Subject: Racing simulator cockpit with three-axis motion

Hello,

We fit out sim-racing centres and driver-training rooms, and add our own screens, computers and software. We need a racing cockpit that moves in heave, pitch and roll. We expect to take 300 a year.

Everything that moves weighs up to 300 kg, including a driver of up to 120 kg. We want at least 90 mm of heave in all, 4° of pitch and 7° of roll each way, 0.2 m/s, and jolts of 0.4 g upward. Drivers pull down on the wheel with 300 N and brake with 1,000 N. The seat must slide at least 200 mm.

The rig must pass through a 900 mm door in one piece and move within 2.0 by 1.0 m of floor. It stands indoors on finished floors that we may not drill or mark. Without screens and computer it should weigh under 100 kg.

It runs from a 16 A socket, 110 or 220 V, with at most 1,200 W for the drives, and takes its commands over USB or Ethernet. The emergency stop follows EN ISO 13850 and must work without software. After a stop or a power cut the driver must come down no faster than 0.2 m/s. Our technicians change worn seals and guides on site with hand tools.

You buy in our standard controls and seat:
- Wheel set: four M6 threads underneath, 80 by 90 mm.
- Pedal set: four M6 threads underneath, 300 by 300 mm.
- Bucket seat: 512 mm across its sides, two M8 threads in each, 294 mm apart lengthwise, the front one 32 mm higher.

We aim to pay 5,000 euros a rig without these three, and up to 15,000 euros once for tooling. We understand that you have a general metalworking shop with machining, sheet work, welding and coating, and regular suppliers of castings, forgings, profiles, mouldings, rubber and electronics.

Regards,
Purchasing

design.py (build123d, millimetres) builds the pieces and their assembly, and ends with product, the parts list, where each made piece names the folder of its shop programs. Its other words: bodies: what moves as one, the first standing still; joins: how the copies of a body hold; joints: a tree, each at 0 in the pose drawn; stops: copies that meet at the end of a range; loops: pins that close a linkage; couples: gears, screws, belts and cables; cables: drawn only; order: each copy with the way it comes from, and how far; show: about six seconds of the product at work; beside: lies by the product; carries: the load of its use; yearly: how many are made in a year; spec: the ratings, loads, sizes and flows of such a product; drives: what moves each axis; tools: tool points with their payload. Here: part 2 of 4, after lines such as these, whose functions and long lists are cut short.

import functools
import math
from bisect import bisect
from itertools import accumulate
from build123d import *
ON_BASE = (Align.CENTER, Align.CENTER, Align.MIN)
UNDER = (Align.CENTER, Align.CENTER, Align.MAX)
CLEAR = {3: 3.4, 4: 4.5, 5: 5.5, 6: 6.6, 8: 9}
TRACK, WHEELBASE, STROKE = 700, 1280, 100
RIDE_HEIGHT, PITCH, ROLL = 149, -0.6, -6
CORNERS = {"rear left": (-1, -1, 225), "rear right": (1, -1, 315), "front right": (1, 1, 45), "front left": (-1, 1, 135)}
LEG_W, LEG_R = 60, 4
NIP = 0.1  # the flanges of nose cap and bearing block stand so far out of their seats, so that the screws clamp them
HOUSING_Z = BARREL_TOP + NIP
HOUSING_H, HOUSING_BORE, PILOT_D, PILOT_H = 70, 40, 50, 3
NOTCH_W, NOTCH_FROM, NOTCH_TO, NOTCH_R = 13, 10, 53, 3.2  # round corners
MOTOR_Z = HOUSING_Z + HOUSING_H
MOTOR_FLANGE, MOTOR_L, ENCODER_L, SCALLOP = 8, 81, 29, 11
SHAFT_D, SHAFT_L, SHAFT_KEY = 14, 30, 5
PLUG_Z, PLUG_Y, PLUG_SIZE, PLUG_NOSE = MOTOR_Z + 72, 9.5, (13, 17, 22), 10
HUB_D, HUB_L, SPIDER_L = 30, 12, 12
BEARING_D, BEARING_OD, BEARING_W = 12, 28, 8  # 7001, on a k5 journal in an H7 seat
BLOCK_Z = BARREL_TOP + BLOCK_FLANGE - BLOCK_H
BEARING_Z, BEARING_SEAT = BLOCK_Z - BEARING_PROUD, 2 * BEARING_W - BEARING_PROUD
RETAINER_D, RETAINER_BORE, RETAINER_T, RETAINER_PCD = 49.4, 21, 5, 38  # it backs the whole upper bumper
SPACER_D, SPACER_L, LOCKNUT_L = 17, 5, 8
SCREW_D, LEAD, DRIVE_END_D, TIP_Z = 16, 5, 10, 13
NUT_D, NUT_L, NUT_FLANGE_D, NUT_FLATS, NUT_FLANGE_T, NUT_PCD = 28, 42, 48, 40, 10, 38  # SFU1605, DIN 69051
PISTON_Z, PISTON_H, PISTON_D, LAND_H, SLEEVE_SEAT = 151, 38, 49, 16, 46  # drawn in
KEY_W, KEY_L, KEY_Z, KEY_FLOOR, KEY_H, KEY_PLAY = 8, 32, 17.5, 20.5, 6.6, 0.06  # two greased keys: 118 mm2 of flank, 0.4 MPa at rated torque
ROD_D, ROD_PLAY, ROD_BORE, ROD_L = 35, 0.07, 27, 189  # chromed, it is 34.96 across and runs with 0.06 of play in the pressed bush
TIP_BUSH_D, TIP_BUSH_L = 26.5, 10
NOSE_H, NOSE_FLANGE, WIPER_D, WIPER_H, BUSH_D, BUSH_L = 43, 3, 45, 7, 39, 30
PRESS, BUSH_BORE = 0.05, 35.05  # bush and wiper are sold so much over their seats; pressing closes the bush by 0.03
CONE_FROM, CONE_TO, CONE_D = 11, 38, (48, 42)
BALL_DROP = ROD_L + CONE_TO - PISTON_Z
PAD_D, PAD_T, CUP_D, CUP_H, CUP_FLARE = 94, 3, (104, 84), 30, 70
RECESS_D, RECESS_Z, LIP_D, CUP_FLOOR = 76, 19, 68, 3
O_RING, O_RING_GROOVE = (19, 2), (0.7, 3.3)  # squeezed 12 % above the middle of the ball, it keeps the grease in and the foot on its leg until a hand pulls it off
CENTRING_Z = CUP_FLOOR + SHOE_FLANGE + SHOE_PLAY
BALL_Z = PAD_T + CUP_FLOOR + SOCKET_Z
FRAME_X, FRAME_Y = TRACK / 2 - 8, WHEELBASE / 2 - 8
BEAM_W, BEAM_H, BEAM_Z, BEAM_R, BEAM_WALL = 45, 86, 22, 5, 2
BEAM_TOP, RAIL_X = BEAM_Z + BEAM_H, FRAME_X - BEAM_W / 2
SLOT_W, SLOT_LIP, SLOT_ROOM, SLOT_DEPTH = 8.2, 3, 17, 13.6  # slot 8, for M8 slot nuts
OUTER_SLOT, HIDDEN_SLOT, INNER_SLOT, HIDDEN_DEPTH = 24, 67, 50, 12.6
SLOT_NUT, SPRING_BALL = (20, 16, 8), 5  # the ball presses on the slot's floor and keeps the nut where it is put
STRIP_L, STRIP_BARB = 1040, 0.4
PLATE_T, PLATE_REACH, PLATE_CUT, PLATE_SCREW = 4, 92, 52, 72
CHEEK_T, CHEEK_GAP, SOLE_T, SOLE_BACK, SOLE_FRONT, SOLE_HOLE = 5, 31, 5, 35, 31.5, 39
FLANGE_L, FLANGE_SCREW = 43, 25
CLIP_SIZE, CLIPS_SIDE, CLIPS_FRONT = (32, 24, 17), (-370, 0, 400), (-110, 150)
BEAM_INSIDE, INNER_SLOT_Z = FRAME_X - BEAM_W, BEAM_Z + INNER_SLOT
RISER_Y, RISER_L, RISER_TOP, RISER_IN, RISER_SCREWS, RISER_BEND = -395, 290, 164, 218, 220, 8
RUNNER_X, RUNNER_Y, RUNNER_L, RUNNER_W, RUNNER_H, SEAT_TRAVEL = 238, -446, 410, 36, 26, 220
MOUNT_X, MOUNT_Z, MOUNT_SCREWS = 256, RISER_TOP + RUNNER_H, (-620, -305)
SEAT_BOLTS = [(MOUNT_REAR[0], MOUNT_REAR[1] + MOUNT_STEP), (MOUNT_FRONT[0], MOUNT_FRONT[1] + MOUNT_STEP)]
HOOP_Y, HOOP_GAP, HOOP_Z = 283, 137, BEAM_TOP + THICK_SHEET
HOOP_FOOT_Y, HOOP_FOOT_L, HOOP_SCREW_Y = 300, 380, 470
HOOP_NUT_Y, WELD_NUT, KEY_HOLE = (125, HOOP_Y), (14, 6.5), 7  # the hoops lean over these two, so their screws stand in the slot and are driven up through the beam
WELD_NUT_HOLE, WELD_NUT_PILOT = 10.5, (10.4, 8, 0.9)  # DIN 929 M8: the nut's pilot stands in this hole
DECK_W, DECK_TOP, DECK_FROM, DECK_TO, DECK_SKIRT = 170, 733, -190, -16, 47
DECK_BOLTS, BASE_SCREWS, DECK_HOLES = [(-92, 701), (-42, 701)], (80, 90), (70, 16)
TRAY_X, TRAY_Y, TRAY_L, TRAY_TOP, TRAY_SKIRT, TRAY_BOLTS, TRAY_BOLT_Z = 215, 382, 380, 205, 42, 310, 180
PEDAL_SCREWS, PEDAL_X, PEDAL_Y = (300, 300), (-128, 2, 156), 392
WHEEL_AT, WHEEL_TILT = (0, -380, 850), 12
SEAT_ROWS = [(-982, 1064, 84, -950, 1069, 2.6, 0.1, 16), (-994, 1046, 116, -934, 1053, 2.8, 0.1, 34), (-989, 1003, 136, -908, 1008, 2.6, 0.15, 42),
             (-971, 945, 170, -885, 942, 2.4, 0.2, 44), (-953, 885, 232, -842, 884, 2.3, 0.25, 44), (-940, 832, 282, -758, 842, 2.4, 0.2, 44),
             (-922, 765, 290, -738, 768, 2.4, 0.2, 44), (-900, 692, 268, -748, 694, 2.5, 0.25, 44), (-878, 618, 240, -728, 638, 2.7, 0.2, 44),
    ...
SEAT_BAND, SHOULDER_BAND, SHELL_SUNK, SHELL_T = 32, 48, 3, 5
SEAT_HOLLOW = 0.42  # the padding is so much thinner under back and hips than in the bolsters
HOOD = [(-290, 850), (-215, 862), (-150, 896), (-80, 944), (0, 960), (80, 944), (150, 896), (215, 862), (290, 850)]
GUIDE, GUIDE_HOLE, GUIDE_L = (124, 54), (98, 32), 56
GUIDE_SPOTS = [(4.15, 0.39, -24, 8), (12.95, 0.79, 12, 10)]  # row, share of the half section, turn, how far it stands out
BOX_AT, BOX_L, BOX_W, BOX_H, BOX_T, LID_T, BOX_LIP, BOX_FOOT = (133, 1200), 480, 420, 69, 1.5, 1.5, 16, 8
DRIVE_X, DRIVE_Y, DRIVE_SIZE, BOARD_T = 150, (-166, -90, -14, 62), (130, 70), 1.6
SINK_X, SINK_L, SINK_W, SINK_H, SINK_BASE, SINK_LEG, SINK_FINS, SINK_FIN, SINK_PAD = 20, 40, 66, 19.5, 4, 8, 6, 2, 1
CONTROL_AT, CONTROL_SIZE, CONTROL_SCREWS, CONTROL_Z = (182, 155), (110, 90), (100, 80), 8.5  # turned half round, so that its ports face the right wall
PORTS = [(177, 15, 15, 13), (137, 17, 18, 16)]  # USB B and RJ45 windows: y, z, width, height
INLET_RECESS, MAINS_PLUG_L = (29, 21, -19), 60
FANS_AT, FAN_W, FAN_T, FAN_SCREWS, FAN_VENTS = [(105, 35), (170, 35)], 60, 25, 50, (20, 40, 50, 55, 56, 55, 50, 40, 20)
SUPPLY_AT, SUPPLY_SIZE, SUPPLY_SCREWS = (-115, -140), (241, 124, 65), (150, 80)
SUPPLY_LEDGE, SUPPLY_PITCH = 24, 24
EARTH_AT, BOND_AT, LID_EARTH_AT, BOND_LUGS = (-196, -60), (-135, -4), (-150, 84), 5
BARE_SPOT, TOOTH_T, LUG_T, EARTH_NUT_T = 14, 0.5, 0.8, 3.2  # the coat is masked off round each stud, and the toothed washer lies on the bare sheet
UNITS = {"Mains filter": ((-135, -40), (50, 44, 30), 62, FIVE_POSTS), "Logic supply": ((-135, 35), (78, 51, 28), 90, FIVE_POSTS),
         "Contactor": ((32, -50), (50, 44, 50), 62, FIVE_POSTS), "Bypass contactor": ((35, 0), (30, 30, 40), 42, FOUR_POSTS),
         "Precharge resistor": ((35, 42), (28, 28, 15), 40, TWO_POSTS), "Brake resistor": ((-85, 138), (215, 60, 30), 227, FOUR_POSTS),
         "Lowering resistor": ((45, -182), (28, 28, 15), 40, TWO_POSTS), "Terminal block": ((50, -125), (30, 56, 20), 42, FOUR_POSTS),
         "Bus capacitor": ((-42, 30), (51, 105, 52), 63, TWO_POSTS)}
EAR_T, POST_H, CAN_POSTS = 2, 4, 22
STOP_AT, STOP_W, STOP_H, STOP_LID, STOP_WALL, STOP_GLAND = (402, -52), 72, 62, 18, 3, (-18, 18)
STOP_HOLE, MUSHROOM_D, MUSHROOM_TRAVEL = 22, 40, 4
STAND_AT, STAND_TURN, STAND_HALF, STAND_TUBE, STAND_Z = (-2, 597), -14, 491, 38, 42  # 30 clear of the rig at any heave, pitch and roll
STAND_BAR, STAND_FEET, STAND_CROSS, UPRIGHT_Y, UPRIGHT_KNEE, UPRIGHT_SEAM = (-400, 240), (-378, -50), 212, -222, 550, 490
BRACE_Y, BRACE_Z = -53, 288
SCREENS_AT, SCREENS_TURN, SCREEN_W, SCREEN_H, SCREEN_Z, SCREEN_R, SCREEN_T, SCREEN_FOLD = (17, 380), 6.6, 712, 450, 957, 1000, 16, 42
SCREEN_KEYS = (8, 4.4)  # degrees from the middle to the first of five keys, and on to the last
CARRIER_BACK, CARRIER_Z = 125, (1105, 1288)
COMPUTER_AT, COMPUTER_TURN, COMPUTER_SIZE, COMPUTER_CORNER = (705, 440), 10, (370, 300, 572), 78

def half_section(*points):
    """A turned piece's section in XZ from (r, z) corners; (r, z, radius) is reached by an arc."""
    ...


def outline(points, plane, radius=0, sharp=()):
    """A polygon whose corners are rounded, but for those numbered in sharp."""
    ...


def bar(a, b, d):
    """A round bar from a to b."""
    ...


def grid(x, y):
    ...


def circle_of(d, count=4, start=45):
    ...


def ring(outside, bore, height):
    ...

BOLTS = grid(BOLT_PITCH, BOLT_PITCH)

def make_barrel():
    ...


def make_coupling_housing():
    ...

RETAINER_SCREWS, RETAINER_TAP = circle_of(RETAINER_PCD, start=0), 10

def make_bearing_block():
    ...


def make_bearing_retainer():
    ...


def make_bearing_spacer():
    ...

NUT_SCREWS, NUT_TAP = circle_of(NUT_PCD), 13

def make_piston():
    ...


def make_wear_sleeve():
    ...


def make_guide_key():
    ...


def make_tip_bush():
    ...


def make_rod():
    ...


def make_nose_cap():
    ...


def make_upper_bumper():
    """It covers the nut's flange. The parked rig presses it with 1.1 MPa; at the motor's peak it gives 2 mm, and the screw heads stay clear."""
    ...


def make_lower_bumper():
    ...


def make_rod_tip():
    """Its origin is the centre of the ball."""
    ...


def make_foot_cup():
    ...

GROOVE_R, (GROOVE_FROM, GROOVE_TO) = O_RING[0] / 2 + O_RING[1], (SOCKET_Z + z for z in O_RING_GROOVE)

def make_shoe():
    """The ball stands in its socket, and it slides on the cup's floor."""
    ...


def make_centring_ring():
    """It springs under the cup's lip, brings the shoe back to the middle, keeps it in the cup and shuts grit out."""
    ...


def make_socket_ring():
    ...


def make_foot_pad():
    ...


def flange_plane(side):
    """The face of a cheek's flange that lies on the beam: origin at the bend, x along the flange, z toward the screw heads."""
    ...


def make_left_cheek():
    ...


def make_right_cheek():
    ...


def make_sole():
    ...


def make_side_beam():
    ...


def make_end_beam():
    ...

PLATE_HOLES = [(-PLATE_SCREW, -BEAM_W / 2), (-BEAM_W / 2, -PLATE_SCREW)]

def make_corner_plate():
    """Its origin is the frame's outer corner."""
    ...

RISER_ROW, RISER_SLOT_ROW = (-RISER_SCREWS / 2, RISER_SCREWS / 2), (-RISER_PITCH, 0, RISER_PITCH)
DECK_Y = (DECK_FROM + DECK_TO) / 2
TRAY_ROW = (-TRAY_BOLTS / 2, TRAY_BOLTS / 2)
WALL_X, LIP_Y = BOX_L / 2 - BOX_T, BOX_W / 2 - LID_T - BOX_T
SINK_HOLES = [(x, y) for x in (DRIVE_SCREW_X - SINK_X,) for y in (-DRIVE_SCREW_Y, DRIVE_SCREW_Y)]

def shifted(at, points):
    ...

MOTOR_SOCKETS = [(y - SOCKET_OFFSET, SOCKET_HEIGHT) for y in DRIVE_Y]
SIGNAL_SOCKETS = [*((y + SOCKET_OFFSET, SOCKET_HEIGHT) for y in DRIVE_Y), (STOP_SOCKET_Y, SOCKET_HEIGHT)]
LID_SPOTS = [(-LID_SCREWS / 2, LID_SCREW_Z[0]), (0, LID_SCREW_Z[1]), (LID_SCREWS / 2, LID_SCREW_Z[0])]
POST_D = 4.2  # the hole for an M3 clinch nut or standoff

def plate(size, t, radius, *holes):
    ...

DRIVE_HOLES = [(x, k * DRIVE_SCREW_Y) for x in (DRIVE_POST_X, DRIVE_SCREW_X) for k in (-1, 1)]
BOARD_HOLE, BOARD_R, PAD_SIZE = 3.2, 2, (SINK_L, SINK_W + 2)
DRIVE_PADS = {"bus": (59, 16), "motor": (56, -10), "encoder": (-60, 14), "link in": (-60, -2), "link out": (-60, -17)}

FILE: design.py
CONTROL_PADS = {"supply": (48, 26), "link": (48, 8), "stop": (48, -9), "coil": (48, -24), "bus": (-32, -39), "resistor": (4, -39), "fan 1": (22, -39), "fan 2": (32, -39)}
MOTOR_PEGS = shifted(DRIVE_PADS["motor"], [(3.2, -13.7), (3.2, 13.7)]), 3
USB_Y, LAN_Y = (CONTROL_AT[1] - port[0] for port in PORTS)
LAN_PEGS = shifted((10 - CONTROL_SIZE[0] / 2, LAN_Y), [(0, -5.7), (0, 5.7)]), 3.25


def make_thermal_pad():
    return plate(PAD_SIZE, SINK_PAD, BOARD_R, (SINK_HOLES, CLEAR[3]))


def make_drive_board():
    return plate(DRIVE_SIZE, BOARD_T, BOARD_R, (DRIVE_HOLES, BOARD_HOLE), MOTOR_PEGS)


def make_controller_board():
    return plate(CONTROL_SIZE, BOARD_T, BOARD_R, (grid(*CONTROL_SCREWS), BOARD_HOLE), LAN_PEGS)


# ---- Standard parts
def screw(d, length, head, key):
    """head: its section from the shank round to the axis."""
    top = head[-1][1]
    with BuildPart() as part:
        revolve(half_section((0, -length), (0.39 * d, -length), (d / 2, 0.11 * d - length), *head), Axis.Z)
        with BuildSketch(Plane.XY.offset(top)):
            RegularPolygon(key / 2, 6, major_radius=False)
        extrude(amount=-0.35 * d, mode=Mode.SUBTRACT)
    return part.part


@functools.cache
def cap_screw(d, length):
    r, key = {3: (2.75, 2.5), 5: (4.25, 4)}[d]
    return screw(d, length, [(d / 2, 0), (r, 0), (r, 0.9 * d), (0.9 * r, d), (0, d)], key)


@functools.cache
def button_screw(d, length):
    r, key = {3: (2.85, 2), 4: (3.8, 2.5), 5: (4.75, 3), 6: (5.25, 4), 8: (7, 5)}[d]
    return screw(d, length, [(d / 2, 0), (r, 0), (r, 0.08 * d), (0.62 * key, 0.55 * d, -1.15 * r), (0, 0.55 * d)], key)


@functools.cache
def countersunk_screw(d, length):
    return screw(d, length, [(d / 2, -0.62 * d), (1.12 * d, 0), (0, 0)], {3: 2, 4: 2.5}[d])


@functools.cache
def nut(d, flats, height):
    with BuildPart() as part:
        with BuildSketch():
            RegularPolygon(flats / 2, 6, major_radius=False)
            Circle(d / 2, mode=Mode.SUBTRACT)
        extrude(amount=height)
    return part.part


def make_weld_nut():
    with BuildPart() as part:
        add(nut(8, *WELD_NUT))
        with Locations((0, 0, -WELD_NUT_PILOT[2])):
            add(ring(*WELD_NUT_PILOT))
    return part.part


def make_locking_nut():
    with BuildPart() as part:
        add(nut(8, 13, 6.8))
        add(ring(12, 8, 9.2))
    return part.part


def make_clinch_nut():
    with BuildPart() as part:
        revolve(half_section((1.5, -0.9), (POST_D / 2, -0.9), (POST_D / 2, 0), (3.15, 0), (3.15, 1.5), (1.5, 1.5)), Axis.Z)
    return part.part


def make_slot_nut():
    """z = 0 is the beam's face."""
    with BuildPart() as part:
        with Locations((0, 0, -SLOT_LIP)):
            Box(*SLOT_NUT, align=UNDER)
        chamfer(part.edges().filter_by(Axis.X).group_by(Axis.Z)[0], 3)
        with Locations((SLOT_NUT[0] / 2 - 3, 0, SPRING_BALL / 2 - SLOT_DEPTH)):
            Sphere(SPRING_BALL / 2)
        Hole(4)
    return part.part


def make_slot_strip():
    with BuildPart() as part:
        half = [(SLOT_W / 2, 0), (SLOT_W / 2, -SLOT_LIP), (SLOT_W / 2 + STRIP_BARB, -SLOT_LIP), (SLOT_W / 2 - 0.5, -SLOT_LIP - 2)]
        extrude(outline([*half, *((-y, z) for y, z in half[::-1])], Plane.YZ), STRIP_L / 2, both=True)
    return part.part


def make_cable_clip():
    """It hangs under z = 0; cables pass along y."""
    width, length, height = CLIP_SIZE
    with BuildPart() as part:
        Box(width, length, height, align=UNDER)
        with Locations((0, 0, -height / 2)):
            Box(width - 4, length, height - 5, mode=Mode.SUBTRACT)
            Box(width, length - 10, height - 7, mode=Mode.SUBTRACT)
    return part.part


def rod_of(d, length):
    with BuildPart() as part:
        Cylinder(d / 2, length, align=ON_BASE)
    return part.part


def make_box_foot():
    with BuildPart() as part:
        Cone(8.4, 10, BOX_FOOT, align=UNDER)
    return part.part


# ---- Leg: bought units
ROTOR_D, ROTOR_FROM, ROTOR_TO = 31, 18, 62


def motor_section(z):
    with BuildSketch(Plane.XY.offset(z)) as sketch:
        Rectangle(LEG_W, LEG_W)
        with GridLocations(LEG_W, LEG_W, 2, 2):
            RectangleRounded(2 * SCALLOP, 2 * SCALLOP, 5.5, mode=Mode.SUBTRACT)
        fillet([v for v in sketch.vertices() if max(abs(v.X), abs(v.Y)) > LEG_W / 2 - 0.1], 2)
    return sketch.sketch


def make_servo_motor():
    with BuildPart() as part:
        with BuildSketch():
            RectangleRounded(LEG_W, LEG_W, LEG_R)
            with Locations(BOLTS):
                Circle(CLEAR[5] / 2, mode=Mode.SUBTRACT)
        extrude(amount=MOTOR_FLANGE)
        extrude(motor_section(MOTOR_FLANGE), MOTOR_L - MOTOR_FLANGE)
        chamfer(part.faces().sort_by(Axis.Z)[-1].edges(), 0.8)
        Cylinder(PILOT_D / 2 - 0.02, PILOT_H, align=UNDER)
        with BuildSketch(Plane.XY.offset(MOTOR_FLANGE)):
            Rectangle(LEG_W, LEG_W)
            Rectangle(LEG_W - 1.2, LEG_W - 1.2, mode=Mode.SUBTRACT)
        extrude(amount=0.8, mode=Mode.SUBTRACT)
        Hole(SHAFT_D / 2 + 0.05)
        with Locations((0, 0, ROTOR_FROM - 0.5)):
            Cylinder(ROTOR_D / 2 + 0.5, ROTOR_TO - ROTOR_FROM + 1, align=ON_BASE, mode=Mode.SUBTRACT)
    return part.part


def make_motor_rotor():
    with BuildPart() as part:
        with Locations((0, 0, -SHAFT_L)):
            Cylinder(SHAFT_D / 2, SHAFT_L + MOTOR_L + 6, align=ON_BASE)
        with Locations((0, SHAFT_D / 2, 1 - SHAFT_L)):
            Box(SHAFT_KEY, 4, 20, align=ON_BASE)
        with Locations((0, 0, ROTOR_FROM)):
            Cylinder(ROTOR_D / 2, ROTOR_TO - ROTOR_FROM, align=ON_BASE)
        with Locations((0, 0, MOTOR_L + 6)):
            Cylinder(15, 2, align=ON_BASE)
    return part.part


def make_encoder():
    with BuildPart() as part:
        extrude(motor_section(0), ENCODER_L)
        chamfer(part.faces().sort_by(Axis.Z)[-1].edges(), 1.2)
        Cylinder(22, ENCODER_L - 3, align=ON_BASE, mode=Mode.SUBTRACT)
        with Locations((0, 0, 10)):
            Cylinder(22, BOARD_T, align=ON_BASE)
    return part.part


def make_motor_plug():
    """On the motor's face at x = 0; the cable leaves downward."""
    with BuildPart() as part:
        Box(*PLUG_SIZE, align=(Align.MAX, Align.CENTER, Align.MIN))
        fillet(part.edges().group_by(Axis.X)[0], 3)
        with Locations((-7, 0, 0)):
            Cone(4.5, 5.5, PLUG_NOSE, align=UNDER)
    return part.part


def jaws(start, width, count, z, height):
    """Sectors between the coupling's core and its rim."""
    face = half_section((7.5, z), (HUB_D / 2, z), (HUB_D / 2, z + height), (7.5, z + height)).face()
    return [Solid.revolve(Rot(0, 0, start + 360 * k / count - width / 2) * face, width, Axis.Z) for k in range(count)]


def coupling_hub(bore, keyed):
    with BuildPart() as part:
        add(ring(HUB_D, bore, HUB_L))
        add(jaws(90, 60, 2, HUB_L, SPIDER_L - 1))
        Box(HUB_D, 1.2, HUB_L, align=(Align.MIN, Align.CENTER, Align.MIN), mode=Mode.SUBTRACT)
        with Locations((11, 0, HUB_L / 2)):
            Cylinder(2, 18, rotation=(90, 0, 0))
        if keyed:
            Box(bore / 2 + 2.3, SHAFT_KEY, HUB_L, align=(Align.MAX, Align.CENTER, Align.MIN), mode=Mode.SUBTRACT)
    return part.part


def make_spider():
    with BuildPart() as part:
        add(ring(15, 8, SPIDER_L))
        add(jaws(45, 30, 4, 0, SPIDER_L))
    return part.part


def make_locknut():
    with BuildPart() as part:
        add(ring(22, BEARING_D, LOCKNUT_L))
        Box(19, 19, 2 * LOCKNUT_L, mode=Mode.INTERSECT)
    return part.part


SPACER_Z = BEARING_Z + 2 * BEARING_W
THREAD_FROM, THREAD_TO = SPACER_Z + 2, SPACER_Z + SPACER_L + LOCKNUT_L + 1
SPIDER_Z = MOTOR_Z - SHAFT_L - SPIDER_L
CLIP_Z = TIP_Z - TIP_BUSH_L - 1.1


def make_ball_screw():
    r, end, journal = SCREW_D / 2, DRIVE_END_D / 2, BEARING_D / 2
    with BuildPart() as part:
        revolve(half_section((0, CLIP_Z - 3), (end - 0.5, CLIP_Z - 3), (end, CLIP_Z - 2.5), (end, CLIP_Z), (4, CLIP_Z), (4, CLIP_Z + 1.05), (end, CLIP_Z + 1.05), (end, TIP_Z), (r, TIP_Z),
                             (r, BEARING_Z), (journal, BEARING_Z), (journal, THREAD_TO - 0.5), (journal - 0.5, THREAD_TO), (end, THREAD_TO), (end, SPIDER_Z - 0.5), (end - 0.5, SPIDER_Z), (0, SPIDER_Z)), Axis.Z)
    return part.part


def make_ball_nut():
    """z = 0 is the face of the flange that bears on the piston."""
    with BuildPart() as part:
        with BuildSketch():
            Circle(NUT_FLANGE_D / 2)
            Rectangle(NUT_FLANGE_D, NUT_FLATS, mode=Mode.INTERSECT)
            with Locations(NUT_SCREWS + circle_of(NUT_PCD, 2, 0)):
                Circle(CLEAR[5] / 2, mode=Mode.SUBTRACT)
        extrude(amount=NUT_FLANGE_T)
        Cylinder(NUT_D / 2 - 0.02, NUT_L - NUT_FLANGE_T, align=UNDER)
        Hole(SCREW_D / 2 + 0.05)
    return part.part


def make_tip_clip():
    with BuildPart() as part:
        add(ring(16, 8, 1))
        Box(8, 6.6, 2, align=(Align.MIN, Align.CENTER, Align.CENTER), mode=Mode.SUBTRACT)
    return part.part


# ---- Seat: a glass-fibre shell under a padded cover, bought with its runners
def seat_row(at):
    """The row at a fractional number, on a smooth curve through SEAT_ROWS."""
    k = min(int(at), len(SEAT_ROWS) - 2)
    t = at - k
    near = [SEAT_ROWS[min(max(k + j, 0), len(SEAT_ROWS) - 1)] for j in (-1, 0, 1, 2)]
    return [b + t * (c - a + t * (2 * a - 5 * b + 4 * c - d + t * (3 * (b - c) + d - a))) / 2 for a, b, c, d in zip(*near)]


def seat_curve(at, padded=False):
    """The right half of a section, outside or on the padding: a function from the share of its length to a point, and that length."""
    ys, zs, half, yr, zr, n, flare, padding = seat_row(at)
    spine, way = Vector(0, ys, zs), Vector(0, yr - ys, zr - zs)
    side, depth = padding * padded, way.length - padding / 2
    start = side * (1 - SEAT_HOLLOW * hump((at - 11) ** 2, 25))
    fine = []
    for k in range(121):
        across, deep = math.sin(k * math.pi / 240) ** (2 / n), 1 - abs(math.cos(k * math.pi / 240)) ** (2 / n)
        fine.append(spine + Vector((half - side) * (across + flare * (deep - across)), 0, 0) + way.normalized() * (start + (depth - start) * deep))
    run = [0, *accumulate((b - a).length for a, b in zip(fine, fine[1:]))]

    def point(share):
        k = min(bisect(run, abs(share) * run[-1]) - 1, len(fine) - 2)
        p = fine[k] + (fine[k + 1] - fine[k]) * ((abs(share) * run[-1] - run[k]) / (run[k + 1] - run[k]))
        return Vector(math.copysign(p.X, share), p.Y, p.Z)
    return point, run[-1], way.normalized()


def spline(points):
    return Edge.make_spline(points, parameters=list(range(len(points))))


def hump(off, width):
    return math.exp(-(off / width) ** 2)


def shell_ribs(at, x):
    """How far the stiffening ribs stand out of the shell's back."""
    vee = 18 * hump(abs(x) - 28 * (at - 6.9), 24) * hump((at - 9.1) ** 3, 3)
    spine = 13 * hump(x, 34 + 9 * at) * hump((at - 5) ** 3, 9)
    lumbar = 13 * hump(at - 10.5, 0.45) * hump(x ** 3, 170 ** 3)
    shoulder = 11 * hump(at - 5.4, 0.5) * hump(abs(x) - 150, 75)
    return vee + spine + lumbar + shoulder


def seat_skin(outer, inner, band, first, last, ribbed, rows=31, steps=12):
    """A layer between two depths under the cover's outside, which stops a band short of the rim."""
    wires = []
    for k in range(rows):
        at = first + (last - first) * k / (rows - 1)
        point, length, way = seat_curve(at)
        faces = ([], [])
        for j in range(-steps, steps + 1):
            share = j / steps * (1 - (band + SHOULDER_BAND * hump(at - 4.6, 2.8)) / length)
            p, along = point(share), point(share + 0.02) - point(share - 0.02)
            out = along.cross(Vector(1, 0, 0).cross(way)).normalized()
            faces[0].append(p - out * (outer - ribbed * shell_ribs(at, p.X)))
            faces[1].append(p - out * inner)
        wires.append(Wire([spline(faces[0]), Edge.make_line(faces[0][-1], faces[1][-1]), spline(faces[1][::-1]), Edge.make_line(faces[1][0], faces[0][0])]))
    return Solid.make_loft(wires)


def guide_planes():
    """Where the four harness guides sit: on the seat's outside, z inward."""
    planes = []
    for at, share, turn, proud in GUIDE_SPOTS:
        point = seat_curve(at)[0]
        across, down = point(share + 0.12) - point(share - 0.12), seat_curve(at + 0.3)[0](share) - seat_curve(at - 0.3)[0](share)
        inward = across.cross(down).normalized()
        lengthwise = (across if share < 0.5 else down).normalized().rotate(Axis((0, 0, 0), inward), -turn)
        flip = lambda v, side: Vector(side * v.X, v.Y, v.Z)
        planes += [Plane(flip(point(share) - inward * proud, side), flip(lengthwise, side), flip(inward, side)) for side in (1, -1)]
    return planes


def hood(drop):
    """The room above the arch where the cover comes down over the back of the headrest."""
    with BuildPart() as part:
        with BuildSketch(Plane.XZ.offset(700)):
            with BuildLine():
                arch = Spline([(x, z - drop) for x, z in HOOD])
                Polyline(arch @ 1, (300, 1200), (-300, 1200), arch @ 0)
            make_face()
        extrude(amount=400)
    return part.part


def seat_bosses(d):
    return [bar((side * (MOUNT_X - 42), y, z), (side * MOUNT_X, y, z), d) for side in (1, -1) for y, z in SEAT_BOLTS]


def guide_rooms():
    with BuildPart() as part:
        with BuildSketch(*[plane.offset(-20) for plane in guide_planes()]):
            SlotOverall(GUIDE[0] + 0.6, GUIDE[1] + 0.6)
        extrude(amount=GUIDE_L + 30)
    return part.part


def make_seat_shell():
    with BuildPart() as part:
        add(seat_skin(SHELL_SUNK, SHELL_SUNK + SHELL_T, SEAT_BAND + 1, 2.1, 16.2, True))
        add(hood(1), mode=Mode.SUBTRACT)
        add(guide_rooms(), mode=Mode.SUBTRACT)
        add(seat_bosses(28))
        add([bar((side * (MOUNT_X - 20), y, z), (side * MOUNT_X, y, z), 8) for side in (1, -1) for y, z in SEAT_BOLTS], mode=Mode.SUBTRACT)
    return part.part


def make_seat_cover():
    wires = []
    for k in range(31):
        at = k * (len(SEAT_ROWS) - 1) / 30
        (outside, _, way), (inside, _, _) = seat_curve(at), seat_curve(at, True)
        back, front = [[curve(j / 10) for j in range(-10, 11)] for curve in (outside, inside)]
        rims = [Edge.make_three_point_arc(a, (a + b) / 2 + way * ((a - b).length * 0.48), b) for a, b in ((back[-1], front[-1]), (front[0], back[0]))]
        wires.append(Wire([spline(back), rims[0], spline(front[::-1]), rims[1]]))
    with BuildPart() as recess:
        add(seat_skin(-25, SHELL_SUNK + SHELL_T + 0.8, SEAT_BAND, 2, 16.22, False))
        add(hood(0), mode=Mode.SUBTRACT)
    with BuildPart() as part:
        add(Solid.make_loft(wires))
        add(recess.part, mode=Mode.SUBTRACT)
        add(guide_rooms(), mode=Mode.SUBTRACT)
        add(seat_bosses(29), mode=Mode.SUBTRACT)
    return part.part


def make_harness_guide():
    with BuildPart() as part:
        with BuildSketch():
            SlotOverall(*GUIDE)
            SlotOverall(*GUIDE_HOLE, mode=Mode.SUBTRACT)
        extrude(amount=GUIDE_L)
        fillet(part.edges().group_by(Axis.Z)[0] + part.edges().group_by(Axis.Z)[-1], 4)
    return part.part


RUNNER_FEET = [RISER_Y + y - RUNNER_Y for y in RISER_ROW]
RUNNER_HEADS = [y - RUNNER_Y for y in MOUNT_SCREWS]
RUNNER_WEB, HANDLE_D, HANDLE_Z = 8, 10, 19
RUNNER_STOP = (10, 5, 6)


def make_runner_track():
    with BuildPart() as part:
        Box(RUNNER_W, RUNNER_L, 16, align=ON_BASE)
        with Locations((0, 0, RUNNER_WEB)):
            Box(RUNNER_W - 5, RUNNER_L, 16, align=ON_BASE, mode=Mode.SUBTRACT)
        with Locations([(0, (RUNNER_STOP[1] - RUNNER_L) / 2 + y, RUNNER_WEB) for y in (0, SEAT_TRAVEL + 2 * RUNNER_STOP[1])]):
            Box(*RUNNER_STOP, align=ON_BASE)
        with Locations([(0, y) for y in RUNNER_FEET]):
            Cylinder(4, RUNNER_WEB, align=ON_BASE, mode=Mode.SUBTRACT)
    return part.part


def make_runner_slide():
    with BuildPart() as part:
        with Locations((0, -20, RUNNER_WEB)):
            Box(RUNNER_W - 5, RUNNER_L - 40, RUNNER_H - RUNNER_WEB, align=ON_BASE)
            Box(RUNNER_W - 10, RUNNER_L, RUNNER_H - 2 * RUNNER_WEB, align=ON_BASE, mode=Mode.SUBTRACT)
        with Locations((0, (3 * RUNNER_STOP[1] - RUNNER_L) / 2, RUNNER_H - RUNNER_WEB)):
            Box(*RUNNER_STOP, align=UNDER)
        with Locations([(0, y) for y in RUNNER_HEADS]):
            Cylinder(4, RUNNER_H, align=ON_BASE, mode=Mode.SUBTRACT)
    return part.part


def make_runner_handle():
    x = RUNNER_X - RUNNER_W / 2 + 2.5
    half = [(x, -450, 0), (x - 22, -450, 0), (x - 22, -305, 0), (130, -265, 0), (80, -258, 34)]
    with BuildPart() as part:
        with BuildLine() as path:
            FilletPolyline(half + [(-x, y, z) for x, y, z in half[::-1]], radius=14)
        with BuildSketch(Plane(half[0], z_dir=(-1, 0, 0))):
            Circle(HANDLE_D / 2 - 1)
        sweep(path=path.wire())
    return part.part


# ---- What the cockpit carries
WHEEL = Plane(WHEEL_AT, x_dir=(1, 0, 0), z_dir=(0, -math.cos(math.radians(WHEEL_TILT)), math.sin(math.radians(WHEEL_TILT))))


def make_wheel_base():
    with BuildPart() as part:
        side = [(-200, 0), (-12, 0), (-4, 22), (-8, 74), (-110, 132), (-182, 140), (-206, 40)]
        extrude(outline([(y, DECK_TOP + z) for y, z in side], Plane.YZ, 6), 75, both=True)
        front = [(-62, 0), (62, 0), (75, 20), (75, 112), (52, 142), (-52, 142), (-75, 112), (-75, 20)]
        extrude(outline([(x, DECK_TOP + z) for x, z in front], Plane.XZ), 300, both=True, mode=Mode.INTERSECT)
        with Locations([(x, -165, DECK_TOP + 32 + 15 * k) for x in (-75, 75) for k in range(6)]):
            Box(8, 44, 7, rotation=(-25, 0, 0), mode=Mode.SUBTRACT)
        with Locations(Plane.XZ.offset(200)), Locations((0, DECK_TOP + 14)):  # the cover plate under the shaft, with its two screws
            Box(104, 22, 12)
            with Locations((0, 0, 6)), GridLocations(64, 0, 2, 1):
                Cylinder(4.5, 4, mode=Mode.SUBTRACT)
        with Locations(WHEEL.offset(-200)):
            Cylinder(48, 50, align=ON_BASE)
            Cylinder(30, 140, align=ON_BASE)
        with Locations((0, DECK_Y, DECK_TOP)), Locations(grid(*BASE_SCREWS)):
            Cylinder(3, 14, align=ON_BASE, mode=Mode.SUBTRACT)
    return part.part


def make_steering_wheel():
    with BuildPart() as part:
        with BuildLine() as rim:
            FilletPolyline((-115, -72), (115, -72), (140, 20), (112, 78), (-112, 78), (-140, 20), radius=38, close=True)
        with BuildSketch(Plane(rim.wire() @ 0, z_dir=rim.wire() % 0)):
            Circle(14)
        sweep(path=rim.wire())
        spokes = [(-128, -12), (-70, -30), (-45, -70), (45, -70), (70, -30), (128, -12), (130, 14), (95, 48), (-95, 48), (-130, 14)]
        extrude(outline(spokes, Plane.XY), 8, both=True)
        Cylinder(38, 60, align=UNDER)
        with Locations((0, 0, 8)):
            Cylinder(30, 8, align=ON_BASE)
            with Locations([(k * x, y) for k in (-1, 1) for x, y in ((55, 34), (80, 32), (100, 14), (76, 6), (52, -4), (34, -44))]):
                Cylinder(7, 6, align=ON_BASE)
    return part.part


def make_pedal_base():
    with BuildPart() as part:
        with BuildSketch():
            RectangleRounded(400, TRAY_L, 10)
        extrude(amount=10)
        heel = [(-TRAY_L / 2, 10), (-60, 10), (-60, 38), (-TRAY_L / 2, 28)]
        extrude(outline(heel, Plane.YZ), 190, both=True)
        with BuildSketch(Plane.XZ.offset(TRAY_L / 2)):
            with Locations((0, 17)), GridLocations(122, 0, 3, 1):
                RectangleRounded(112, 14, 3)
        extrude(amount=-28, mode=Mode.SUBTRACT)
        with Locations(grid(*PEDAL_SCREWS)):
            Cylinder(3, 10, align=ON_BASE, mode=Mode.SUBTRACT)
    return part.part


def make_pedal():
    with BuildPart() as part:
        Box(44, 200, 16, align=(Align.CENTER, Align.MIN, Align.MIN))
        extrude(outline([(6, 16), (34, 16), (50, 80), (52, 200), (38, 200), (28, 80)], Plane.YZ), 11, both=True)
        add([bar((0, 44, 100), (0, 180, 14), 10), bar((0, 85, 74), (0, 150, 33), 28)])
        with BuildSketch(Plane.XZ.offset(-38)):
            with Locations((0, 188)):
                RectangleRounded(82, 120, 10)
        extrude(amount=8)
        with BuildSketch(Plane.XZ.offset(-30)):
            with Locations((0, 188)), HexLocations(7, 6, 8):
                RegularPolygon(4.5, 6)
        extrude(amount=-2, mode=Mode.SUBTRACT)
    return part.part


# ---- Control box: bought units, all
def make_power_supply():
    length, width, height = SUPPLY_SIZE
    with BuildPart() as part:
        Box(length, width, height, align=ON_BASE)
        with Locations((0, width / 2, SUPPLY_LEDGE)):
            Box(length - 20, 36, height, align=ON_BASE, mode=Mode.SUBTRACT)
        with BuildSketch(Plane.YZ.offset(length / 2), Plane.YZ.offset(-length / 2)):  # two fans at one end, their outlets at the other
            with Locations((0, height / 2)), GridLocations(width / 2 - 4, 0, 2, 1):
                Circle(26)
                Circle(11, mode=Mode.SUBTRACT)
        extrude(amount=4, both=True, mode=Mode.SUBTRACT)
        with Locations(grid(*SUPPLY_SCREWS)):
            Cylinder(2, 9, align=ON_BASE, mode=Mode.SUBTRACT)
    return part.part


def make_supply_terminals():
    with BuildPart() as part:
        with Locations((0, SUPPLY_SIZE[1] / 2 - 10, SUPPLY_LEDGE)):
            Box(8 * SUPPLY_PITCH, 14, POST_H, align=ON_BASE)
            with GridLocations(SUPPLY_PITCH, 0, 8, 1):
                Box(12, 12, 2 * POST_H, align=ON_BASE)
    return part.part


def post_at(name, i, j):
    length, width, height = UNITS[name][1]
    return i * (length - 12) / 2, j * width / 4, height


def unit_terminals(name):
    """The insulating deck on top of a unit, with its terminals."""
    _, (length, width, height), _, posts = UNITS[name]
    with BuildPart() as part:
        with Locations((0, 0, height - POST_H - 2)):
            Box(length, width, 2, align=ON_BASE)
        with Locations([post_at(name, *post) for post in posts]):
            Box(8, 8, POST_H, align=UNDER)
    return part.part


def unit_ears(name):
    span = UNITS[name][2]
    with BuildSketch() as sketch:
        SlotOverall(span + 10, 14)
        with GridLocations(span, 0, 2, 1):
            Circle(CLEAR[3] / 2, mode=Mode.SUBTRACT)
    return sketch.sketch


def unit(name, terminals=True):
    """A box on two screw ears."""
    length, width, height = UNITS[name][1]
    with BuildPart() as part:
        extrude(unit_ears(name), EAR_T)
        Box(length, width, height - POST_H - 2, align=ON_BASE)
        if terminals:
            add(unit_terminals(name))
    return part.part


def can_post(i):
    d, length, height = UNITS["Bus capacitor"][1]
    return i * CAN_POSTS / 2, -length / 2 - POST_H, height - d / 2 + 4


def make_bus_capacitor():
    """A sleeved can that lies along y in its clamp, with two screw terminals on its end."""
    d, length, height = UNITS["Bus capacitor"][1]
    with BuildPart() as part:
        extrude(unit_ears("Bus capacitor"), EAR_T)
        with Locations((0, 0, height - d / 2)):
            Cylinder(d / 2, length, rotation=(90, 0, 0))
        with Locations([can_post(i) for i in (-1, 1)]):
            Box(8, 2 * POST_H, 8, align=UNDER)
    return part.part


def panel_part(hole, bezel, depth, recess):
    """Snaps into a cut-out from +z: bezel, body, and a barb at each end behind the sheet."""
    with BuildPart() as part:
        Box(*bezel, 2, align=ON_BASE)
        Box(hole[0] - 0.2, hole[1] - 0.2, depth, align=UNDER)
        barbs = [(-hole[0] / 2 - 0.4, -BOX_T), (hole[0] / 2 + 0.4, -BOX_T), (hole[0] / 2 - 0.2, -BOX_T - 4), (-hole[0] / 2 + 0.2, -BOX_T - 4)]
        extrude(outline(barbs, Plane.XZ), 3, both=True)
        with Locations((0, 0, 2)):
            Box(*recess[:2], abs(recess[2]), align=UNDER if recess[2] < 0 else ON_BASE, mode=Mode.SUBTRACT if recess[2] < 0 else Mode.ADD)
    return part.part


def make_mains_plug():
    """IEC 60320 C19, with its moulded cord guard."""
    width, height, depth = INLET_RECESS
    with BuildPart() as part:
        with Locations((0, 0, 2)):
            Box(width - 0.4, height - 0.4, -depth, align=UNDER)
        with BuildSketch(Plane.XY.offset(2)):
            RectangleRounded(width + 4, height + 4, 4)
        extrude(amount=30, taper=4)
        with Locations((0, 0, MAINS_PLUG_L)):
            Cone(7, 5, MAINS_PLUG_L - 32, align=UNDER)
    return part.part


def make_fan():
    with BuildPart() as part:
        with BuildSketch():
            RectangleRounded(FAN_W, FAN_W, 4)
            Circle(FAN_W / 2 - 1.5, mode=Mode.SUBTRACT)
            Circle(13)
            with PolarLocations(21, 7):
                Rectangle(17.5, 1.5, rotation=20)
            with Locations(grid(FAN_SCREWS, FAN_SCREWS)):
                Circle(CLEAR[3] / 2, mode=Mode.SUBTRACT)
        extrude(amount=FAN_T)
    return part.part


SOCKET_IN, SOCKET_OUT, CABLE_PLUG_L = 12, 9, 34


def panel_socket(d):
    with BuildPart() as part:
        revolve(half_section((0, -SOCKET_IN), (d / 2 - 2, -SOCKET_IN), (d / 2 - 2, -8), (d / 2, -8), (d / 2, 0), (d / 2 + 2, 0), (d / 2 + 2, 2), (d / 2, 2), (d / 2, SOCKET_OUT), (0, SOCKET_OUT)), Axis.Z)
    return part.part


def cable_plug(d):
    with BuildPart() as part:
        revolve(half_section((0, SOCKET_OUT), (d / 2, SOCKET_OUT), (d / 2, 3), (d / 2 + 2, 3), (d / 2 + 2, 13), (d / 2 - 1, 14), (d / 2 - 2, CABLE_PLUG_L - 6), (5, CABLE_PLUG_L), (0, CABLE_PLUG_L)), Axis.Z)
    return part.part


# ---- Stop station
def stop_shell(height):
    """Open toward +z."""
    with BuildPart() as part:
        with BuildSketch():
            RectangleRounded(STOP_W, STOP_W, 4)
        extrude(amount=height)
        offset(amount=-STOP_WALL, openings=part.faces().sort_by(Axis.Z)[-1])
    return part.part


def make_stop_box():
    with BuildPart() as part:
        add(stop_shell(STOP_H - STOP_LID))
        with Locations(Plane.XZ.offset(-STOP_W / 2)), Locations(STOP_GLAND):
            Cylinder(7.5, 14, align=UNDER)
            Cylinder(2.75, 40, mode=Mode.SUBTRACT)
    return part.part


def make_stop_lid():
    with BuildPart() as part:
        add(stop_shell(STOP_LID))
        chamfer(part.faces().sort_by(Axis.Z)[-1].outer_wire().edges(), 0.6)
        Hole(STOP_HOLE / 2 + 0.15)
    return part.part


def make_stop_switch():
    """z = 0 is the lid's top; the contact block hangs below it."""
    with BuildPart() as part:
        revolve(half_section((0, -12), (15, -12), (15, -STOP_WALL), (STOP_HOLE / 2, -STOP_WALL), (STOP_HOLE / 2, 1.5), (14, 1.5), (14, 14), (6.1, 14), (6.1, -2), (0, -2)), Axis.Z)
        with Locations((0, 0, -12)):
            Box(22, 36, 26, align=UNDER)
    return part.part

def make_mushroom():
    r = MUSHROOM_D / 2
    with BuildPart() as part:
        revolve(half_section((0, MUSHROOM_TRAVEL - 2), (6, MUSHROOM_TRAVEL - 2), (6, 14 + MUSHROOM_TRAVEL), (14.2, 14 + MUSHROOM_TRAVEL), (14.2, 13), (16, 13), (16, 26), (r, 27), (r, 31), (0, 35, -60)), Axis.Z)
        with PolarLocations(r + 0.6, 20):  # a fluted rim, to twist it free
            Cylinder(1.4, 35, align=ON_BASE, mode=Mode.SUBTRACT)
    return part.part


# ---- Screens, their stand and the computer
SCREEN_SAG = SCREEN_R - math.sqrt(SCREEN_R ** 2 - SCREEN_W ** 2 / 4)
SCREENS = Pos(*SCREENS_AT) * Rot(0, 0, SCREENS_TURN)
SCREEN_PLACES = [Location(), *(Pos(k * (SCREEN_W / 2 + 2), -1) * Rot(0, 0, -k * SCREEN_FOLD) * Pos(k * (SCREEN_W / 2 + 2), 0) for k in (-1, 1))]
SCREEN_BACK = SCREEN_SAG + SCREEN_T + 22


def make_screen():
    def curved(front, back, width, z):
        with BuildSketch(Plane.XY.offset(z)) as sketch:
            with Locations((0, SCREEN_SAG - SCREEN_R)):
                Circle(SCREEN_R + back)
                Circle(SCREEN_R + front, mode=Mode.SUBTRACT)
            Rectangle(width, 400, mode=Mode.INTERSECT)
        return sketch.sketch
    with BuildPart() as part:
        extrude(curved(0, SCREEN_T, SCREEN_W, 0), SCREEN_H)
        extrude(curved(-1, 1.5, SCREEN_W - 14, 20), SCREEN_H - 27, mode=Mode.SUBTRACT)
        with Locations((0, SCREEN_BACK, SCREEN_H / 2)):
            Box(260, 30, 280, align=(Align.CENTER, Align.MAX, Align.CENTER))
        with Locations((0, SCREEN_SAG - SCREEN_R, 10)), PolarLocations(SCREEN_R, 5, 90 - SCREEN_KEYS[0], -SCREEN_KEYS[1], endpoint=True):
            Cylinder(2.5, 3, rotation=(0, 90, 0))
    return part.part


def make_screen_stand():
    stand = Pos(*STAND_AT) * Rot(0, 0, STAND_TURN)
    at = lambda x, y, z: (stand * Pos(x, y, z)).position
    slant = lambda x, z: at(x, UPRIGHT_Y * (UPRIGHT_KNEE - z) / (UPRIGHT_KNEE - STAND_Z), z)
    wing = SCREEN_W / 2 + CARRIER_BACK * math.tan(math.radians(SCREEN_FOLD / 2)) + 4
    with BuildPart() as part:
        for x in (-STAND_HALF, STAND_HALF):
            add(bar(at(x, STAND_BAR[0], STAND_Z), at(x, STAND_BAR[1], STAND_Z), STAND_TUBE + 2))
            with BuildLine() as upright:
                FilletPolyline(slant(x, STAND_Z), slant(x, UPRIGHT_KNEE), at(x, 0, CARRIER_Z[1] + 30), radius=150)
            with BuildSketch(Plane(upright.wire() @ 0, z_dir=upright.wire() % 0)):
                Circle(STAND_TUBE / 2)
            sweep(path=upright.wire())
            add(bar(at(x, BRACE_Y, STAND_Z), slant(x, BRACE_Z), STAND_TUBE - 4))
            with Locations(Plane(slant(x, UPRIGHT_SEAM), z_dir=upright.wire() % 0)):  # the upright's two lengths plug together
                add(ring(STAND_TUBE + 4, STAND_TUBE - 2, 1.5), mode=Mode.SUBTRACT)
            for y, way in zip(STAND_BAR, (1, -1)):  # end caps
                add(bar(at(x, y - way, STAND_Z), at(x, y + 12 * way, STAND_Z), STAND_TUBE + 4))
            with Locations([at(x, y, 0) for y in STAND_FEET]):
                Cone(32, 14, 17, align=ON_BASE)
                Cylinder(6, STAND_Z, align=ON_BASE)
            with Locations([at(x, (UPRIGHT_Y + BRACE_Y) / 2 + y, STAND_Z) for y in (-122, 20)]):  # screw heads
                Cylinder(7, STAND_TUBE / 2 + 5, align=ON_BASE)
        add(bar(at(-STAND_HALF, STAND_CROSS, STAND_Z), at(STAND_HALF, STAND_CROSS, STAND_Z), STAND_TUBE - 2))
        for z in CARRIER_Z:
            add(bar(at(-STAND_HALF, 0, z), at(STAND_HALF, 0, z), STAND_TUBE - 6))
            with Locations(SCREENS * Pos(0, CARRIER_BACK + 70, z)):
                Box(120, 150, 24)
        for k, place in zip((0, -1, 1), SCREEN_PLACES):
            with Locations(SCREENS * place):
                with Locations([(-k * 32, CARRIER_BACK, z) for z in CARRIER_Z]):
                    Box(2 * wing - 60 * abs(k), 20, 36 - 2 * abs(k))
                with Locations((0, SCREEN_BACK, sum(CARRIER_Z) / 2)):
                    Box(130, CARRIER_BACK - SCREEN_BACK, 190, align=(Align.CENTER, Align.MIN, Align.CENTER))
                if k:
                    with Locations((k * (wing - 62), CARRIER_BACK, sum(CARRIER_Z) / 2)):
                        Box(20, 22, CARRIER_Z[1] - CARRIER_Z[0] + 44)
    return part.part


def octagon(inset, z):
    x, y, c = COMPUTER_SIZE[0] / 2 - inset, COMPUTER_SIZE[1] / 2 - inset, COMPUTER_CORNER - 0.6 * inset
    return outline([(x - c, -y), (x, c - y), (x, y - c), (x - c, y), (c - x, y), (-x, y - c), (-x, c - y), (c - x, -y)], Plane.XY.offset(z))


WINDOW_FROM, WINDOW_TO = 100, 522


def computer_vents(rows, z, pitch, *lengths):
    """Rows of level slots, 5 apart; the rows take the lists of lengths in turn."""
    with BuildSketch() as sketch:
        for first, row in enumerate(lengths):
            for length, end in zip(row, accumulate(length + 5 for length in row)):
                with Locations([(end - (length + sum(row) + 5 * len(row) + 5) / 2, z + k * pitch) for k in range(first, rows, len(lengths))]):
                    Rectangle(length, 0.6 * pitch)
    return sketch.sketch


def make_computer_case():
    width, depth, height = COMPUTER_SIZE
    cut, front = COMPUTER_CORNER / 2, Plane.XZ.offset(depth / 2)
    slants = [Plane((k * (width / 2 - cut), cut - depth / 2, 0), (1, k, 0), (k, -1, 0)) for k in (1, -1)]
    brow = Plane((0, 11 - depth / 2, (WINDOW_TO + height) / 2), (1, 0, 0), (0, WINDOW_TO - height, 22))
    with BuildPart() as part:
        extrude(octagon(0, 0), WINDOW_TO)
        loft([octagon(0, WINDOW_TO).face(), octagon(22, height).face()])
        extrude(octagon(12, 0), 16, mode=Mode.SUBTRACT)  # it stands on its corners
        Box(width - 2 * COMPUTER_CORNER + 40, depth, 16, align=ON_BASE, mode=Mode.SUBTRACT)
        Box(width, depth - 2 * COMPUTER_CORNER - 50, 16, align=ON_BASE, mode=Mode.SUBTRACT)
        extrude(octagon(6, WINDOW_FROM), WINDOW_TO - WINDOW_FROM, mode=Mode.SUBTRACT)
        extrude(octagon(6, 18), WINDOW_FROM - 20, mode=Mode.SUBTRACT)
        loft([octagon(6, WINDOW_TO).face(), octagon(25, height - 2).face()], mode=Mode.SUBTRACT)
        with Locations((0, 110, WINDOW_FROM)):
            Box(120, 40, 10, mode=Mode.SUBTRACT)
        with Locations((0, COMPUTER_CORNER - depth / 2, WINDOW_FROM)):
            Box(width + 2, depth, WINDOW_TO - WINDOW_FROM, align=(Align.CENTER, Align.MAX, Align.MIN), mode=Mode.SUBTRACT)
        with Locations((width / 2, 0, WINDOW_TO - 1)):  # the seam under the top cap
            Box(2, depth, 1.5, mode=Mode.SUBTRACT)
        extrude(Plane.YZ.offset(width / 2) * computer_vents(26, 46, 17, (26, 26, 26, 26), (10, 26, 26, 26, 10)), -4, mode=Mode.SUBTRACT, clean=False)
        with BuildSketch(*slants):
            add(computer_vents(5, 48, 10, (12, 24, 24, 12), (26, 26, 26)))
        extrude(amount=-4, mode=Mode.SUBTRACT, clean=False)
        with BuildSketch(front):
            with Locations((0, 66)):
                Rectangle(125, 46)
            with GridLocations(172, 0, 2, 1):
                add(computer_vents(5, 48, 10, (9, 9), (23,)))
        extrude(amount=-4, mode=Mode.SUBTRACT, clean=False)
        with BuildSketch(brow):  # power and reset keys, two jacks and three USB ports
            for x, y, d in ((-14, 0, 18), (2, 0, 7), (16, 5, 5), (16, -5, 5)):
                with Locations((x, y)):
                    Circle(d / 2)
            for x, size in ((28, (5, 13)), (40, (5, 13)), (52, (3, 9))):
                with Locations((x, 0)):
                    Rectangle(*size)
        extrude(amount=-1.5, mode=Mode.SUBTRACT, clean=False)
    return part.part


def make_computer_window():
    with BuildPart() as part:
        extrude(octagon(0, WINDOW_FROM), WINDOW_TO - WINDOW_FROM)
        extrude(octagon(4, WINDOW_FROM), WINDOW_TO - WINDOW_FROM, mode=Mode.SUBTRACT)
        with Locations((0, COMPUTER_CORNER - COMPUTER_SIZE[1] / 2, 0)):
            Box(600, 600, 600, align=(Align.CENTER, Align.MIN, Align.MIN), mode=Mode.SUBTRACT)
    return part.part


def make_computer_inside():
    with BuildPart() as part:
        with Locations((0, 61, WINDOW_FROM)):
            Box(350, 4, WINDOW_TO - WINDOW_FROM - 2, align=ON_BASE)
        with Locations((-100, 0, WINDOW_FROM + 50), (135, 0, WINDOW_FROM + 50)):
            Box(50, 124, 330, align=ON_BASE)
            with Locations((0, 3, 3)):
                Box(44, 124, 324, align=ON_BASE, mode=Mode.SUBTRACT)
        with Locations((0, -15, WINDOW_FROM)):
            Box(200, 190, 45, align=ON_BASE)
            Box(194, 184, 42, align=ON_BASE, mode=Mode.SUBTRACT)
        add([bar((25, 60, 310), (25, 10, 310), 76), *(bar((-40, 52, z), (90, 52, z), 20) for z in (215, 240))])
        for y, reach in ((-8, 0), (-24, 16)):  # the cooler's hoses
            with BuildLine() as hose:
                ThreePointArc((25, y, 268), (-45 + reach, y, 365), (112, y, 462 - reach))
            with BuildSketch(Plane(hose.wire() @ 0, z_dir=hose.wire() % 0)):
                Circle(7)
            sweep(path=hose.wire())
        add(bar((35, 20, 272), (35, -34, 272), 34))
    return part.part


# ---- Places
RIG = Pos(0, 0, RIDE_HEIGHT) * Rot(PITCH, ROLL, 0)
BOX = Pos(*BOX_AT, BOX_FOOT + BOX_T)
STOP = Pos(*STOP_AT)
FLIP = Rot(180, 0, 0)


def point(place, x=0, y=0, z=0):
    return (place * Pos(x, y, z)).position


def heading(place, x, y, z):
    return point(place, x, y, z) - place.position


def facing(at, way, along=None):
    """A place whose z points that way."""
    return Plane(at, along or ((0, 1, 0) if way[0] else (1, 0, 0)), way).location


UP = heading(RIG, 0, 0, 1)
LEGS = [RIG * Pos(x * TRACK / 2, y * WHEELBASE / 2) * Rot(0, 0, turn) for x, y, turn in CORNERS.values()]
OUT = [(leg.position.Z - BALL_Z) / UP.Z - BALL_DROP for leg in LEGS]  # how far each rod stands out
PISTONS = [leg * Pos(0, 0, PISTON_Z - out) for leg, out in zip(LEGS, OUT)]
BALLS = [point(piston, z=-ROD_L - CONE_TO) for piston in PISTONS]
FEET = [Pos(ball.X, ball.Y, PAD_T) for ball in BALLS]
FRAME_CORNERS = [RIG * Pos(x * FRAME_X, y * FRAME_Y) * Rot(0, 0, turn - 45) for x, y, turn in CORNERS.values()]
SIDES = (1, -1)
SIDE_BEAMS = [RIG * Rot(0, 0, turn) * Pos(FRAME_X, 0, BEAM_Z) for turn in (0, 180)]
END_BEAMS = [RIG * Rot(0, 0, turn) * Pos(FRAME_Y, 0, BEAM_Z) for turn in (90, 270)]
RISERS = [RIG * Pos(0, RISER_Y) * Rot(0, 0, turn) for turn in (0, 180)]
TRAYS = [RIG * Pos(0, TRAY_Y) * Rot(0, 0, turn) for turn in (0, 180)]
RUNNERS = [RIG * Pos(side * RUNNER_X, RUNNER_Y, RISER_TOP) for side in SIDES]
HOOPS = [RIG * Pos(0, HOOP_Y + k * HOOP_GAP, HOOP_Z) for k in (0, 1)]
ALONG_Y = Rot(0, 0, 90)

# Screws into slot nuts: each place lies on a beam's face, x along the slot
BRACKET_SLOTS = [leg * flange_plane(side).location * Pos(FLANGE_SCREW, side * (BEAM_Z + z)) for leg in LEGS for side in SIDES for z in (OUTER_SLOT, HIDDEN_SLOT)]
BRACKET_NUTS = BRACKET_SLOTS[1::2]
PLATE_SLOTS = [corner * Pos(*hole, z) * Rot(0, 0, 90 * k) * face for z, face in ((BEAM_TOP, Location()), (BEAM_Z, FLIP)) for corner in FRAME_CORNERS for k, hole in enumerate(PLATE_HOLES)]
RISER_SLOTS = [riser * facing((BEAM_INSIDE, y, INNER_SLOT_Z), (-1, 0, 0)) for riser in RISERS for y in RISER_SLOT_ROW]
HOOP_SLOTS = [RIG * Pos(side * RAIL_X, HOOP_SCREW_Y, BEAM_TOP) * ALONG_Y for side in SIDES]
TRAY_SLOTS = [tray * facing((BEAM_INSIDE, y, INNER_SLOT_Z), (-1, 0, 0)) for tray in TRAYS for y in TRAY_ROW]
SLOTS = BRACKET_SLOTS[::2] + PLATE_SLOTS + RISER_SLOTS + HOOP_SLOTS + TRAY_SLOTS
HOOP_NUTS = [RIG * Pos(side * RAIL_X, y, BEAM_TOP) for side in SIDES for y in HOOP_NUT_Y]

# Bolts with nuts: each place lies between the two sheets, z outward
TRAY_BOLT_PLACES = [tray * facing((TRAY_X, y, TRAY_BOLT_Z), (1, 0, 0)) for tray in TRAYS for y in TRAY_ROW]
DECK_BOLT_PLACES = [RIG * facing((side * DECK_W / 2, y, z), (side, 0, 0)) for side in SIDES for y, z in DECK_BOLTS]
CLIP_PLACES = [*(RIG * Pos(side * RAIL_X, y, BEAM_Z) for side in SIDES for y in CLIPS_SIDE), *(RIG * Pos(x, FRAME_Y - BEAM_W / 2, BEAM_Z) * ALONG_Y for x in CLIPS_FRONT)]
DRIVES = [BOX * Pos(DRIVE_X, y) for y in DRIVE_Y]
RIGHT_WALL = [BOX * facing((BOX_L / 2, y, z), (1, 0, 0)) for y, z in MOTOR_SOCKETS + SIGNAL_SOCKETS]
UNIT_PLACES = {name: BOX * Pos(*at) for name, (at, *_) in UNITS.items()}
LID_NUT_PLACES = [BOX * facing((x, side * LIP_Y, z), (0, -side, 0)) for side in SIDES for x, z in LID_SPOTS]
EARTHS = [(BOX * Pos(*EARTH_AT), 1), (BOX * Pos(*BOND_AT), BOND_LUGS), (BOX * Pos(*LID_EARTH_AT, BOX_H) * FLIP, 1)]  # each stud's place on the sheet's inner face, and the lugs under its nut
LINK_LUG_Z = TOOTH_T + LUG_T + EARTH_NUT_T  # the inlet's earth has a nut of its own; the link to the second stud lies above it
CONTROL = Pos(*CONTROL_AT) * Rot(0, 0, 180)
COMPUTER = Pos(*COMPUTER_AT) * Rot(0, 0, COMPUTER_TURN)


def left_wall(at, inside=False):
    return BOX * (facing((-WALL_X, *at), (1, 0, 0)) if inside else facing((-BOX_L / 2, *at), (-1, 0, 0)))


def at_each(places, piece, *offsets):
    """A copy of the piece at each offset from each place."""
    return [place * offset * piece for place in places for offset in offsets or [Location()]]


def spots(points, z, turn=Location()):
    return [Pos(x, y, z) * turn for x, y in points]


if __name__ == "__main__":
    slot_screw = button_screw(8, 16)
    bearings = [Pos(0, 0, BEARING_Z + k * BEARING_W) for k in (0, 1)]
    assembly = Compound(children=[
        *at_each(FEET, make_foot_pad(), Pos(0, 0, -PAD_T)),  # Foot pad
        *at_each(FEET, make_foot_cup()),  # Foot cup
        *at_each(FEET, make_shoe(), Pos(0, 0, CUP_FLOOR)),  # Shoe
        *at_each(FEET, make_socket_ring(), Pos(0, 0, CUP_FLOOR + GROOVE_TO - O_RING[1] / 2)),  # Socket ring
        *at_each(FEET, make_centring_ring(), Pos(0, 0, CENTRING_Z)),  # Centring ring
        *at_each(LEGS, make_barrel(), Pos(0, 0, NIP)),  # Barrel
        *at_each(LEGS, make_coupling_housing(), Pos(0, 0, HOUSING_Z)),  # Coupling housing
        *at_each(LEGS, button_screw(5, 20), *spots(BOLTS, HOUSING_Z + NOTCH_FROM)),  # Housing screw
        *at_each(LEGS, make_servo_motor(), Pos(0, 0, MOTOR_Z)),  # Servo motor
        *at_each(LEGS, make_motor_rotor(), Pos(0, 0, MOTOR_Z)),  # Motor rotor
        *at_each(LEGS, make_encoder(), Pos(0, 0, MOTOR_Z + MOTOR_L)),  # Encoder
        *at_each(LEGS, make_motor_plug(), *spots([(-LEG_W / 2, -PLUG_Y), (-LEG_W / 2, PLUG_Y)], PLUG_Z)),  # Motor plug
        *at_each(LEGS, cap_screw(5, 20), *spots(BOLTS, MOTOR_Z + MOTOR_FLANGE)),  # Motor screw
        *at_each(LEGS, coupling_hub(SHAFT_D, True), Pos(0, 0, SPIDER_Z + SPIDER_L + HUB_L) * Rot(0, 0, -90) * FLIP),  # Motor hub
        *at_each(LEGS, make_spider(), Pos(0, 0, SPIDER_Z)),  # Spider
        *at_each(LEGS, coupling_hub(DRIVE_END_D, False), Pos(0, 0, SPIDER_Z - HUB_L)),  # Screw hub
        *at_each(LEGS, make_locknut(), Pos(0, 0, SPACER_Z + SPACER_L)),  # Locknut
        *at_each(LEGS, make_bearing_spacer(), Pos(0, 0, SPACER_Z)),  # Bearing spacer
        *at_each(LEGS, make_bearing_block(), Pos(0, 0, BLOCK_Z)),  # Bearing block
        *at_each(LEGS, ring(BEARING_OD, 17.2, BEARING_W), *bearings),  # Bearing outer ring
        *at_each(LEGS, ring(17.1, BEARING_D, BEARING_W), *bearings),  # Bearing inner ring
        *at_each(LEGS, make_bearing_retainer(), Pos(0, 0, BEARING_Z - RETAINER_T)),  # Bearing retainer
        *at_each(LEGS, countersunk_screw(4, 12), *spots(RETAINER_SCREWS, BEARING_Z - RETAINER_T, FLIP)),  # Retainer screw
        *at_each(LEGS, make_ball_screw()),  # Ball screw
        *at_each(LEGS, make_tip_bush(), Pos(0, 0, TIP_Z - TIP_BUSH_L)),  # Tip bush
        *at_each(LEGS, make_tip_clip(), Pos(0, 0, CLIP_Z)),  # Tip clip
        *at_each(PISTONS, make_ball_nut(), Pos(0, 0, PISTON_H)),  # Ball nut
        *at_each(PISTONS, button_screw(5, 20), *spots(NUT_SCREWS, PISTON_H + NUT_FLANGE_T)),  # Nut screw
        *at_each(PISTONS, make_upper_bumper(), Pos(0, 0, PISTON_H + NUT_FLANGE_T)),  # Upper bumper
        *at_each(PISTONS, make_piston()),  # Piston
        *at_each(PISTONS, make_wear_sleeve(), Pos(0, 0, LAND_H)),  # Wear sleeve
        *at_each(PISTONS, make_guide_key(), *[facing((side * KEY_FLOOR, 0, KEY_Z), (side, 0, 0), (0, 0, 1)) for side in SIDES]),  # Guide key
        *at_each(PISTONS, make_rod(), Pos(0, 0, -ROD_L)),  # Rod
        *at_each(PISTONS, make_rod_tip(), Pos(0, 0, -ROD_L - CONE_TO)),  # Rod tip
        *at_each(LEGS, make_nose_cap()),  # Nose cap
        *at_each(LEGS, ring(BUSH_D + PRESS, BUSH_BORE, BUSH_L), Pos(0, 0, WIPER_H)),  # Guide bush
        *at_each(LEGS, ring(WIPER_D + PRESS, ROD_D - ROD_PLAY, WIPER_H)),  # Wiper
        *at_each(LEGS, make_lower_bumper(), Pos(0, 0, NOSE_H)),  # Lower bumper
        *at_each(LEGS, make_sole(), Pos(0, 0, -SOLE_T)),  # Sole
        *at_each(LEGS, make_left_cheek()),  # Left cheek
        *at_each(LEGS, make_right_cheek()),  # Right cheek
        *at_each(LEGS, button_screw(6, 16), *spots(BOLTS, -SOLE_T, FLIP)),  # Sole screw
        *at_each(SIDE_BEAMS, make_side_beam()),  # Side beam
        *at_each(END_BEAMS, make_end_beam()),  # End beam
        *at_each(SIDE_BEAMS, make_slot_strip(), facing((0, 0, OUTER_SLOT), (1, 0, 0))),  # Slot strip
        *at_each(FRAME_CORNERS, make_corner_plate(), Pos(0, 0, BEAM_TOP), Pos(0, 0, BEAM_Z - PLATE_T)),  # Corner plate
